Hi, I need you to design a storage box for 25 microscope slides. Our buyers are teaching labs and pathology archives. Their slides get scratched or mixed up in drawers, and the boxes they buy now slide off each other on the shelf. The slides are the ISO 8037-1 kind, 76 x 26 mm and 1 to 1.2 mm thick, and they go in dry. Each one needs its own place, and nothing should touch its faces over the middle 50 mm of its length, where the specimen and cover glass sit. People wear gloves, so give them at least 7 mm of glass to hold once the box is open. They also want to see how full it is without opening it.

Closed, it should stay within 100 x 115 x 40 mm, and under 80 g empty. It has to stack eight high when full, and neighbouring boxes should join into a row, shut, with no loose bits, so the row can be moved as one. Opening and closing should take less than 10 N, but a full box picked up by its top mustn't spill. It should keep dust out; it needn't be watertight. Expect -20 to 50 °C, washing in lukewarm soapy water and a wipe with 70% ethanol.

We'll make 100,000 a year, and I want each one to leave our dock for under €0.70, with tooling spread over three years. We're an ordinary plastics firm: thermoforming, injection moulding, extrusion, blow moulding, printing and packing in house, with toolmakers, die cutters, sheet-metal shops and a wire bender close by.

---

## What 25 slides ask of the box

A 1.2 mm slide weighs 7.6 x 2.6 x 0.12 cm x 2.5 g/cm³ = 5.9 g. With 25 of them and a 74 g box, a full box is 222 g, or 2.2 N. The bottom box of eight carries seven: 7 x 2.2 = 15 N. I design for 20 N.

If a full box is lifted by its top, the closure must hold the rest: about 49 g of base and 148 g of glass, 1.9 N. It must still open below 10 N.

## Which way the glass stands

| Choice | Options | Result |
|---|---|---|
| Slide position | on the short edge | 76 mm of glass will not go into 40 mm of height |
| | flat, in layers | upper slides must come out before lower ones |
| | **on the long edge, one row** | 26 mm high, and every slide can be reached |
| Closure | hinge with a pin | a third piece and an assembly step, against the cost aim |
| | one-piece box with a film hinge | wants polypropylene, which is cloudy and brittle well below 0 °C |
| | snap-on lid | holds better, but its beads are undercuts in the tool |
| | **slip-on lid held by friction** | two mouldings, straight pull, no assembly |
| Slot dividers | ribs on the side walls | 2.3 mm ribs on a 2.5 mm wall sink the visible outside |
| | **fins on the floor** | any sink marks are underneath |

One row in 115 mm, less two 2.5 mm walls, allows a pitch of 110 / 25 = 4.4 mm. I take 4 mm, which gives a box 105 mm long and saves plastic.

## Slots that keep the fins off the specimen

Two rows of 24 fins, with strips on the end walls, make 25 slots. A fin is 2.3 mm thick at the floor and 17 mm high. The gap is 1.7 mm at the floor and opens to 2 mm below the rounded tops. Above the root fillets, a 1.2 mm slide therefore has at least 0.5 mm of play.

The fins' inner ends are 56 mm apart at the floor and slope back to 61 mm at the top. A kerb along each long wall leaves 77.6 mm for the 76 mm slide, so it shifts 0.8 mm at most either way and its middle 50 mm stays clear of the fins.

The kerbs also leave the descending lid about 1.4 mm of room at the slides' ends. The walls are 79.6 mm apart at the floor, and without kerbs a slide could stand 1 mm further out at one end.

Each fin's top edges are rounded to 0.7 mm. Near the fin's outer end, a dome 0.2 mm high covers the width of the flat left between them, so a slide's edge slips off into a slot.

The fins' height keeps neighbours apart. Between fins of 12 mm, a 1 mm slide jolted up clear of the root fillets could lean until its top edge was about 2.07 mm from its slot's middle. Two leaning together would need about 4.1 mm, and the pitch is 4 mm. Between fins of 17 mm, a slide that has risen 1.1 mm to the lid has 0.88 mm of play over 15.2 mm of height. Its top edge moves 26 x 0.88 / 15.2 = 1.5 mm aside and ends 1.64 mm from the middle. Two need 3.3 mm, which leaves 0.7 mm for their cover glasses.

Flat end walls would touch the end slides' faces. Each end wall of the base therefore has two upright strips, 64 mm apart, that stand the slide off. They are 1.2 mm wide, half the wall's thickness, so that they don't sink its outside. An end slide can still lean out to 1.7 mm from its slot's middle. In a box 103 mm long, the lid's end wall would be only 1.3 mm from there; at 105 mm it is 2.26 mm away, and still 2.0 mm when the lid has shifted by its play. That clears bare glass without strips on the lid, but a 0.17 mm cover glass at the slide's edge would leave only 0.1 mm.

## Where to split the box

The slide stands on a floor 3.3 mm above the bench, so its top is at 29.3 mm. The base's rim is at 21 mm and leaves 8.3 mm to grip. The lid's inside is at 30.4 mm over the slides' ends, and at 30.3 mm in the very middle. A slide can rise 1.0 to 1.1 mm, far less than the fins' 17 mm, so none changes slots when the box is turned over. The kerbs are 3.5 mm high and still hold a slide that has risen.

## A lid that grips but pulls straight off

The base steps in by 1.2 mm at a shoulder 16.5 mm up and continues as a neck 4.5 mm high. The lid goes over it with 0.25 mm of play a side, and the overlap keeps dust out. The lid's rim rests on the shoulder, so stack loads pass through walls and not through glass.

Play alone gives no grip. Four ribs inside the lid's long sides press 0.17 mm into the neck's line and spring both walls. I estimate 3 N at each rib; with a friction of 0.4, the pull is 4 x 3 x 0.4 = about 5 N. Pushing the lid on peaks at an estimated 6.7 N.

The strips keep a slide in an end slot from leaning out over the rim, so the lid passes it. Above the neck's room, the lid's wall thickens by 1.05 mm. A ledge there would be a notch in the brittle clear grade, so a ramp 3 mm high joins the two thicknesses instead.

## Rows and stacks

A tongue on one long side drops into a recess on the next box. Its ends are dovetailed at 45° and, after rounding, hook 0.75 mm behind the recess's ends, with 0.2 mm of play at each end. Both taper by 3°, so lifting the box with the recess seats the joint after 0.2 / tan 3° = 3.8 mm.

The tongue stands out 1.8 mm in a recess 2.2 mm deep. That leaves 0.4 mm to the next box's lid, so shut boxes can be joined.

For stacking, the lid has a crown 0.8 mm high, and a ring foot 1.1 mm high under the base drops round it with 0.3 mm between their sloped sides. The foot bears on the lid's panel 4 to 5 mm inside the lid's edge along its sides. Spread over 327 mm of ring, 20 N is 0.06 N/mm; on the 1.8 mm panel that bends with 6 x 0.06 x 5 / 1.8² = about 0.6 MPa, which is small for polystyrene.

## Two mouldings

At 100,000 a year, injection moulding pays for its tools. Thermoforming is cheaper to tool but cannot form solid 2.3 mm fins with a controlled 1.7 mm gap.

| Piece | Material | Process | What the process asks |
|---|---|---|---|
| Base | impact polystyrene (HIPS), white | injection moulding, parted at the shoulder, but at the foot on the recess's side | 1° on walls, 0.6° on fins and strips; dovetails along the pull; thick toothing cored |
| Lid | polystyrene (PS), clear | injection moulding in a polished tool, parted at the rim; sprue drilled off | 1° on walls; ribs without undercut; gate scar sunk below the top |
| Slides | glass | the user's own | none |

Polystyrene is cheap and shrinks by only about 0.5%, which helps 25 slots stay on pitch. The base gets the impact grade for its fins and hooks. The lid needs the clear grade, which is more brittle.

Tongue and wall together would be 4.3 mm thick and would sink. Six pockets from below core them, with 1.2 mm webs between. The two blocks beside the recess are cored too, and the foot of the recess is relieved by a further 1.1 to 1.5 mm behind the kerb.

The mass limit keeps the floor and panel thin. A floor and panel of 3 mm would add 8.5 x 10.5 x 0.2 cm = 17.9 cm³, or 19 g, and take the box to 93 g.

## From press to shelf

1. Mould both pieces, trim the base's gate, drill off the lid's sprue and let them cool flat.
2. Check the fins for short fill and gauge the first, middle and last slots.
3. Push the lid on and pack the box empty.
4. The user lowers slides in from above and closes the lid down to the shoulder.

## Check against the brief

The model doesn't yet have the changes that this section calls for: its lid is held by ribs alone without snap beads, and its joint has no catch.

| Target | Verdict |
|---|---|
| 25 slides, 1 to 1.2 mm thick | met: slots 1.7 mm or wider above the root fillets |
| Nothing touches the faces' middle 50 mm | met between neighbours: even when jolted up to the lid, they stay 0.7 mm apart, and two cover glasses take 0.34 mm of that; not shown at the ends: 0.3 mm to the lid's wall, less 0.17 mm for a cover glass, leaves 0.1 mm, so the mouldings' tolerances must be worked out before release, and the box lengthened if they use it up |
| 7 mm of glass to hold | met: 8.3 mm |
| Contents visible | met: clear lid |
| 100 x 115 x 40 mm | met: 89.3 x 105 x 33 mm, toothing included |
| Under 80 g | met: 74 g |
| Eight high when full | met on load: 15 N against 20 N designed for, which bends the lid's panel with only 0.6 MPa; against sliding off, the crown stops the foot after 0.3 mm, but a full stack must be knocked to test whether 0.8 mm of crown is enough, and the crown raised if it isn't |
| Joins in a row, shut, no loose bits | met: 0.4 mm past the lid, and still 0.2 mm if the ribs spring its wall by their full 0.17 mm |
| Row moved as one | partly missed: it can be slid as one, but to be lifted it needs support under every box, since lifting a box whose tongue is engaged parts the joint; before release the joint needs a catch against this, worked out for a row of full boxes |
| Opens and closes below 10 N | to be tested with the snap beads: the ribs alone take about 5 N off, 6.7 N on |
| No spill when lifted by the top | missed with age: 5 N against 1.9 N when new, but about 2.7 N after a year, which a jerk of 0.4 g overcomes |
| Dust kept out | to be tested: 4.5 mm overlap |
| -20 to 50 °C, soap, 70% ethanol | to be tested, with the lid on |
| Under €0.70 | not costed; two pieces, cheap resin and no assembly serve it, but the snap beads and the joint's catch make the tools dearer; resin, moulding, packing and the tools' share, spread over 3 x 100,000 boxes, must be added up before the tools are ordered |

**The grip relaxes.** I expect about 2.7 N after a year at room temperature, and less than a full base's weight after long storage near 65 °C. The box should be carried by its base, and banded for shipping. That can't be left to the user: before release the lid needs the snap beads turned down above, which hold without lasting pressure. Their height and slopes still have to be worked out. Their undercuts make the tools dearer, and both pull and push must be tested to stay below 10 N, and an aged lid to hold a full base through a jerk.

**Solvents.** Xylene and acetone attack polystyrene, so slides must go in dry.

design.py (build123d, millimetres) builds the pieces and their assembly, and ends with product, the parts list, where each made piece names the folder of its shop programs. Its other words: bodies: what moves as one, the first standing still; joints: a tree, each at 0 in the pose drawn; after: joints that move first; holds_by: the pair that keeps a setting, or hand, or load; loose: taken away before the rest moves; order: each copy with the way it comes from, and how far; show: about six seconds of the product at work; prop: only held or worked on; carries: the load of its use; yearly: how many are made in a year; spec: the ratings, loads, sizes and flows of such a product; turn: leaves its place by turning.

FILE: design.py
"""Box for 25 microscope slides: a white base with two rows of fins, and a clear slip-on lid."""
from math import radians, tan

from build123d import *


# Both mouldings
WIDTH, LENGTH, CORNER_R = 85, 105, 2.5  # outline where base and lid meet
HEIGHT, SHOULDER_Z = 33, 16.5
INNER_R, EDGE_R = 1, 0.8
ROOT_R = 0.4  # inside corners
DRAFT, FINE_DRAFT, STEP_DRAFT = 1, 0.6, 15
SHUT_OFF = 3  # draft where the mould's steel shuts on steel

# Slide, ISO 8037-1, with clipped corners
SLIDE_L, SLIDE_W, SLIDE_T, SLIDE_CLIP = 76, 26, 1, 1

# Lid; its raised crown enters the foot of the box above
CROWN_W, CROWN_L, CROWN_R, CROWN_H, CROWN_BAND = 73, 93, 6, 0.8, 2.5
LID_H, REBATE_H = HEIGHT - SHOULDER_Z - CROWN_H, 5
LID_WALL, PANEL = 2, 1.8
RIM_LEAD, RAMP_H = 0.4, 3  # bevel in the mouth, and ramp above the rebate in place of a notch
DIMPLE_D, DIMPLE_H = 10, 0.3
LENS_D, LENS_H = 13, 0.9  # thickens the panel under the dimple
SCAR_D, DRILL_POINT = 4.2, 118
SCAR_H = SCAR_D / 2 / tan(radians(DRILL_POINT / 2))
LID_PLAY = 0.25  # a side, on the neck
RIB_PITCH, RIB_W, RIB_GRIP, RIB_LEAD = 60, 2, 0.17, 3  # two friction ribs a side, each pressing with 3 N

# Base
WALL, NECK_H, NECK_R, SHOULDER = 2.4, 4.5, 0.5, 1.2
FLOOR, NECK_ROOT_R = 2.2, 0.3
STACK_GAP = 0.3  # between the floor and the crown below it
FOOT_H, FOOT_WALL, FOOT_PLAY = CROWN_H + STACK_GAP, 1.2, 0.3  # stacking foot
BODY_H, FLOOR_Z = SHOULDER_Z - FOOT_H, FOOT_H + FLOOR

# Toothing: a dovetail tongue on the left, and on the right the recess for the next box's tongue
TONGUE_L, TOOTH = 68, 2.2
TONGUE_GAP = 0.4  # to the recess's floor, so that the tongue passes the rim of the next box's shut lid
DOVETAIL, TOOTH_R = 45, 0.3  # it hooks at each end, over the whole height
TOOTH_TAPER, TOOTH_PLAY = 3, 0.2  # at each end; tongue and recess narrow downward alike, so they seat
POCKET_X, POCKET_W, POCKET_DEPTH, POCKET_END = 42, 2, 13.5, 1.8  # coring under the toothing
POCKETS, POCKET_WEB = 6, 1.2  # webs between the tongue's pockets bear the grip
RELIEF_L, RELIEF = 64, 1.2  # at the foot of the recess; it keeps the wall even behind the kerb

# Slots for ISO 8037-1 slides: 1.7 wide at the floor, 77.6 long between the kerbs
SLOTS, PITCH = 25, 4
FIN_T, FIN_H, FIN_R, FIN_ROOT_R = 2.3, 17, 0.7, 0.3  # high enough to keep leaning slides apart
STRIP_X, STRIP_W, STRIP_D, STRIP_LEAD = 32, 1.2, 1.8, 1.5  # on the end walls; they stand the end slides off
FIN_IN, FIN_TOP_IN, FIN_OUT = 28, 30.5, 36  # from the middle of the box
DOME_X, DOME_R, DOME_H = 34.3, 0.9, 0.2  # left on each fin by a cupped ejector pin; a slide's edge slips off it
SLOT_L, KERB_H, KERB_LEAD = 77.6, 3.5, 2  # kerbs at the foot of the long walls

FILLED = range(1, 11)
TURN_X, TURN_SKEW = 47, -3.5
LIFT = 30


def lean(height, angle=DRAFT):
    return height * tan(radians(angle))


def outline(inset=0):
    RectangleRounded(WIDTH - 2 * inset, LENGTH - 2 * inset, max(CORNER_R - inset, INNER_R))


def crown(grow=0):
    RectangleRounded(CROWN_W + 2 * grow, CROWN_L + 2 * grow, CROWN_R + grow)


def make_dovetail(reach, play):
    """The tongue, standing out by reach from x = 0 and hanging from z = 0; with play, the room for it."""
    with BuildPart() as dovetail:
        for depth in (0, BODY_H):
            waist_x, waist_y = lean(depth) - TOOTH_R, TONGUE_L / 2 + play - lean(depth, TOOTH_TAPER)
            with BuildSketch(Plane.XY.offset(-depth)) as plan:
                # Each end is a rounded V: from the tip in to the waist, and out again into the wall
                end = [(waist_x + x, waist_y + lean(abs(x), DOVETAIL)) for x in (TOOTH_R - reach, 0, reach)]
                Polygon(*end[::-1], *[(x, -y) for x, y in end], align=None)
                fillet(plan.vertices(), TOOTH_R)
        loft(ruled=True)
    return dovetail.part


def make_relief():
    """The room that is cored out at the foot of the recess."""
    with BuildPart() as relief:
        with BuildSketch(Plane.XY.offset(FOOT_H)), Locations((WIDTH / 2, 0)):
            RectangleRounded(2 * RELIEF, RELIEF_L, EDGE_R)
        extrude(amount=FLOOR + KERB_H, taper=SHUT_OFF)
        fillet(relief.edges().group_by(Axis.Z)[-1], ROOT_R)
    return relief.part


def make_fin():
    with BuildPart() as fin:
        for z, inner in ((0, FIN_IN), (FIN_H, FIN_TOP_IN)):
            less = lean(z, FINE_DRAFT)
            with BuildSketch(Plane.XY.offset(z)), Locations(((inner + FIN_OUT - less) / 2, 0)):
                SlotOverall(FIN_OUT - less - inner, FIN_T - 2 * less)
        loft()
        fillet(fin.edges().group_by(Axis.Z)[-1], FIN_R)  # leads the slide in
        with Locations((DOME_X, 0, FIN_H + DOME_H - DOME_R)):
            Sphere(DOME_R)
    return fin.part


def make_strip():
    """A strip for an end wall, standing on z = 0; its foot and back are sunk in the floor and the wall."""
    with BuildPart() as strip:
        for z, step in ((-FLOOR / 2, 0), (FIN_H - STRIP_LEAD, 0), (FIN_H, STRIP_LEAD)):
            less = lean(z, FINE_DRAFT)
            with BuildSketch(Plane.XY.offset(z)), Locations((0, (SLOTS * PITCH - FIN_T) / 2 + less + step)):
                Rectangle(STRIP_W - 2 * less, STRIP_D - step, align=(Align.CENTER, Align.MIN))
        loft(ruled=True)
    return strip.part


def make_base():
    fin, strip, relief = make_fin(), make_strip(), make_relief()
    tongue, recess = make_dovetail(TOOTH - TONGUE_GAP, 0), make_dovetail(TOOTH, TOOTH_PLAY)
    underside, shoulder = Plane.XY.offset(FOOT_H), Plane.XY.offset(SHOULDER_Z)
    with BuildPart() as base:
        # Body; both long sides lean the same way, so that joined boxes lie face to face
        with BuildSketch(shoulder), Locations((TOOTH / 2, 0)):
            Rectangle(WIDTH + TOOTH, LENGTH)
        extrude(amount=-BODY_H)
        draft(base.faces().filter_by(Axis.Z, reverse=True).sort_by(Axis.X)[:-1], shoulder, -DRAFT)
        draft(base.faces().sort_by(Axis.X)[-1], shoulder, DRAFT)
        fillet(base.edges().filter_by(Plane.XY, reverse=True), CORNER_R)
        fillet(base.edges().group_by(Axis.Z)[0], EDGE_R)
        # Toothing
        with Locations((-WIDTH / 2, 0, SHOULDER_Z)):
            add(tongue)
        with Locations((WIDTH / 2 + TOOTH, 0, SHOULDER_Z)):
            add(recess, mode=Mode.SUBTRACT)
        # Neck and room
        with BuildSketch(shoulder):
            outline(SHOULDER)
        extrude(amount=NECK_H, taper=DRAFT)
        fillet(base.edges(Select.LAST).group_by(Axis.Z)[0], NECK_ROOT_R)
        with BuildSketch(shoulder.offset(NECK_H)):
            outline(WALL)
        extrude(amount=FLOOR_Z - SHOULDER_Z - NECK_H, taper=DRAFT, mode=Mode.SUBTRACT)
        fillet(base.edges().group_by(Axis.Z)[-1], NECK_R)  # leads the lid on and the end slides in
        # Kerbs
        with BuildSketch(Plane.XZ):
            x, wall_x, top = SLOT_L / 2, WIDTH / 2 - WALL, FLOOR_Z + KERB_H
            Polygon((x, FLOOR_Z), (wall_x, FLOOR_Z), (wall_x, top + KERB_LEAD), (x + lean(KERB_H), top), align=None)
            mirror(about=Plane.YZ)
        extrude(amount=LENGTH / 2 - WALL, both=True)
        floor = base.faces().filter_by(Plane.XY).sort_by(Axis.Z)[1]
        fillet(floor.edges(), ROOT_R)
        # Coring of the tongue, the two blocks and the wall between them
        with BuildSketch(underside):
            pitch = (TONGUE_L - 2 * POCKET_END + POCKET_WEB) / POCKETS
            with Locations((-POCKET_X, 0)), GridLocations(0, pitch, 1, POCKETS):
                SlotOverall(pitch - POCKET_WEB, POCKET_W, rotation=90)
            span = recess.bounding_box().size.Y
            with Locations((POCKET_X, 0)), GridLocations(0, (LENGTH + span) / 2, 1, 2):
                SlotOverall((LENGTH - span) / 2 - 2 * POCKET_END, POCKET_W, rotation=90)
        extrude(amount=POCKET_DEPTH, taper=FINE_DRAFT, mode=Mode.SUBTRACT)
        fillet(base.edges(Select.LAST).group_by(Axis.Z)[-1], ROOT_R)
        add(relief, mode=Mode.SUBTRACT)
        # Foot
        with BuildSketch():
            crown(FOOT_PLAY + FOOT_WALL)
        extrude(amount=FOOT_H, taper=-STEP_DRAFT)
        with BuildSketch():
            crown(FOOT_PLAY)
        extrude(amount=FOOT_H, taper=STEP_DRAFT, mode=Mode.SUBTRACT)
        # Two rows of fins; strips on the end walls close the first and the last slot
        with Locations((0, 0, FLOOR_Z)), GridLocations(0, PITCH, 1, SLOTS - 1), PolarLocations(0, 2):
            add(fin)
        fillet(base.edges(Select.LAST).group_by(Axis.Z)[0], FIN_ROOT_R)
        with Locations((0, 0, FLOOR_Z)), GridLocations(2 * STRIP_X, 0, 2, 1), PolarLocations(0, 2):
            add(strip)
    return base.part


def make_rib():
    with BuildPart() as rib:
        for z, grip in ((RIM_LEAD, -LID_PLAY), (RIM_LEAD + RIB_LEAD, RIB_GRIP), (REBATE_H + RAMP_H, RIB_GRIP)):
            with BuildSketch(Plane.XY.offset(z)), Locations((WIDTH / 2 - SHOULDER - grip - lean(z), 0)):
                Rectangle(RIB_GRIP + 2 * LID_PLAY, RIB_W + 2 * lean(z), align=(Align.MIN, Align.CENTER))
        loft(ruled=True)
    return rib.part


def make_lid():
    rib = make_rib()
    top = Plane.XY.offset(LID_H + CROWN_H)
    with BuildPart() as lid:
        # Tray
        with BuildSketch():
            outline()
        extrude(amount=LID_H, taper=DRAFT)
        fillet(lid.edges().group_by(Axis.Z)[-1], EDGE_R)
        # Room: bevelled mouth, rebate for the neck, ramp and wall
        skirt = SHOULDER - LID_PLAY
        for z, wall in ((0, skirt - RIM_LEAD), (RIM_LEAD, skirt), (REBATE_H, skirt),
                        (REBATE_H + RAMP_H, LID_WALL), (LID_H - PANEL, LID_WALL)):
            with BuildSketch(Plane.XY.offset(z)):
                outline(wall + lean(z))
        loft(ruled=True, mode=Mode.SUBTRACT)
        fillet(lid.edges(Select.LAST).group_by(Axis.Z)[-1], ROOT_R)
        # Four friction ribs
        with GridLocations(0, RIB_PITCH, 1, 2), PolarLocations(0, 2):
            add(rib)
        # Crown, hollow from inside
        for z, grow, mode in ((LID_H, 0, Mode.ADD), (LID_H - PANEL, -CROWN_BAND, Mode.SUBTRACT)):
            with BuildSketch(Plane.XY.offset(z)):
                crown(grow)
            extrude(amount=CROWN_H, taper=STEP_DRAFT, mode=mode)
            root, _, edge = lid.edges(Select.LAST).group_by(Axis.Z)
            fillet(root + edge, ROOT_R)
        # Gate: a dimple with the sprue's scar sunk in it, and the lens behind it
        with BuildSketch(top):
            Circle(DIMPLE_D / 2)
        extrude(amount=-DIMPLE_H, taper=STEP_DRAFT, mode=Mode.SUBTRACT)
        with BuildSketch(Plane.XZ.shift_origin(top.offset(-PANEL).origin)):
            with BuildLine():
                TangentArc((0, -LENS_H), (LENS_D / 2, 0), tangent=(1, 0))
                Polyline((LENS_D / 2, 0), (0, 0), (0, -LENS_H))
            make_face()
        revolve(axis=Axis.Z)
        with Locations(top.offset(-DIMPLE_H)):
            Cone(0, SCAR_D / 2, SCAR_H, align=(Align.CENTER, Align.CENTER, Align.MAX), mode=Mode.SUBTRACT)
    return lid.part


def make_slide():
    with BuildPart() as slide:
        Box(SLIDE_L, SLIDE_T, SLIDE_W, align=(Align.CENTER, Align.CENTER, Align.MIN))
        chamfer(slide.edges().filter_by(Axis.Y), SLIDE_CLIP)
    return slide.part


def slot(n, height=0):
    """The middle of slot n, counted from 0 at the front."""
    return [0, (n - (SLOTS - 1) / 2) * PITCH, FLOOR_Z + height]


TURN_AXIS = Axis((TURN_X, 0, SHOULDER_Z), Vector(0, -1, 0).rotate(Axis.Z, TURN_SKEW))
LID_PLACE = Pos(TURN_AXIS.position) * Rot(0, 0, 2 * TURN_SKEW) * Rot(0, 180, 0) * Pos(-TURN_X, 0, 0)

if __name__ == "__main__":
    base, lid, slide = make_base(), make_lid(), make_slide()
    assembly = Compound(children=[
        Location((0, 0, 0)) * base,  # Base-1
        LID_PLACE * lid,  # Lid-1
        *[Location(slot(n)) * slide for n in FILLED],  # Slide
    ])

UP = [0, 0, 1]
LID_ACT = {"joint": "lid.slide", "grip": "Lid-1", "hold": "Base-1", "by": [["Lid-1", "Base-1"]],
           "at": list((LID_PLACE * Pos(0, LENGTH / 2, LID_H / 2)).position), "source": "worked"}
SLIDE_ACT = {"joint": "slide 10", "grip": "Slide-10", "hold": "Base-1", "by": [["Slide-10", "Base-1"]],
             "at": slot(10, SLIDE_W - 3), "source": "worked"}
BOX_ACT = {"grip": "Base-1", "at": [0, -LENGTH / 4, SHOULDER_Z / 2], "source": "worked"}

product = {
    "name": "Microscope slide box, 25 slides",
    "yearly": 100000,
    "pieces": {
        "Base": {"folder": "base", "material": "HIPS", "finish": "white plastic"},
        "Lid": {"folder": "lid", "material": "PS", "finish": "clear"},
        "Slide": {"bought": "microscope slide 76 x 26 x 1", "material": "soda-lime glass",
                  "finish": "clear", "grams": 4.9, "prop": True},
    },
    "bodies": {"base": ["Base-1"], "lid": ["Lid-1"], **{f"slide {n}": [f"Slide-{n}"] for n in FILLED}},
    "joints": [
        # The lid is free: a hand lifts it, turns it over and pushes it down on the neck, where four ribs
        # spring both walls aside and hold it by friction. Nothing latches, so the box is carried by its base.
        {"name": "lid", "type": "turn-slide", "on": "base", "moves": "lid", "loose": True,
         "at": list(TURN_AXIS.position), "axis": UP, "about": list(TURN_AXIS.direction),
         "range": {"slide": [0, LIFT], "turn": [0, 180]}, "after": {"lid.slide": LIFT, "lid.turn": 180},
         "holds_by": ["Lid-1", "Base-1"]},
        *[{"name": f"slide {n}", "type": "slide", "on": "base", "moves": f"slide {n}", "loose": True,
           "at": slot(n), "axis": UP, "range": [0, LIFT]} for n in FILLED],
    ],
    "order": [
        {"put": ["Base-1"]},
        {"put": [f"Slide-{n}" for n in FILLED], "from": UP, "travel": LIFT},
        {"put": ["Lid-1"], "from": UP, "travel": LIFT},
    ],
    "show": [
        {"move": {"slide 10": LIFT}, "seconds": 1},
        {"move": {"slide 10": 0}, "seconds": 1},
        {"move": {"lid.slide": LIFT}, "seconds": 0.7},
        {"move": {"lid.turn": 180}, "seconds": 2},
        {"move": {"lid.slide": 0}, "seconds": 1.3},
    ],
    "carries": [{"on": ["Base-1"], "newtons": 20}],  # nine full boxes, which bear on it through the shut lid
    "spec": {
        "mates": [["Base-1", "slide slot"], ["Slide-1", "slide"]],
        "wetted": ["Base-1", "Lid-1"], "meets": ["water", "ethanol"],  # in cleaning only; the lid seals nothing
        "range_c": [-80, 70],
        "grams": 74,  # without slides
        "acts": [
            {"act": "lid off", **LID_ACT, "from": 0, "to": LIFT,
             "curve": [[0, 4.9], [0.6, 4.6], [0.7, 2.9], [1.9, 0.25], [LIFT, 0.25]]},
            {"act": "slide out", **SLIDE_ACT, "from": 0, "to": LIFT, "curve": [[0, 0.05], [LIFT, 0.05]]},
            {"act": "slide in", **SLIDE_ACT, "from": LIFT, "to": 0, "curve": [[LIFT, -0.05], [0, -0.05]]},
            {"act": "lid on", **LID_ACT, "from": LIFT, "to": 0,
             "curve": [[LIFT, -0.25], [1.9, -0.25], [0.7, 6.7], [0.6, 4.6], [0, 4.9]]},
            {"act": "lift", **BOX_ACT, "mate": "bench", "from": 0, "to": LIFT, "curve": [[0, 1.2], [LIFT, 1.2]]},
            {"act": "join to the next box", **BOX_ACT, "mate": "next box", "from": BODY_H, "to": 0,
             "curve": [[BODY_H, -1.2], [0, -1.2]]},  # the tongue sinks into the recess by the box's weight
            {"act": "part from the next box", **BOX_ACT, "mate": "next box", "from": 0, "to": BODY_H,
             "curve": [[0, 1.2], [BODY_H, 1.2]]},
        ],
    },
}
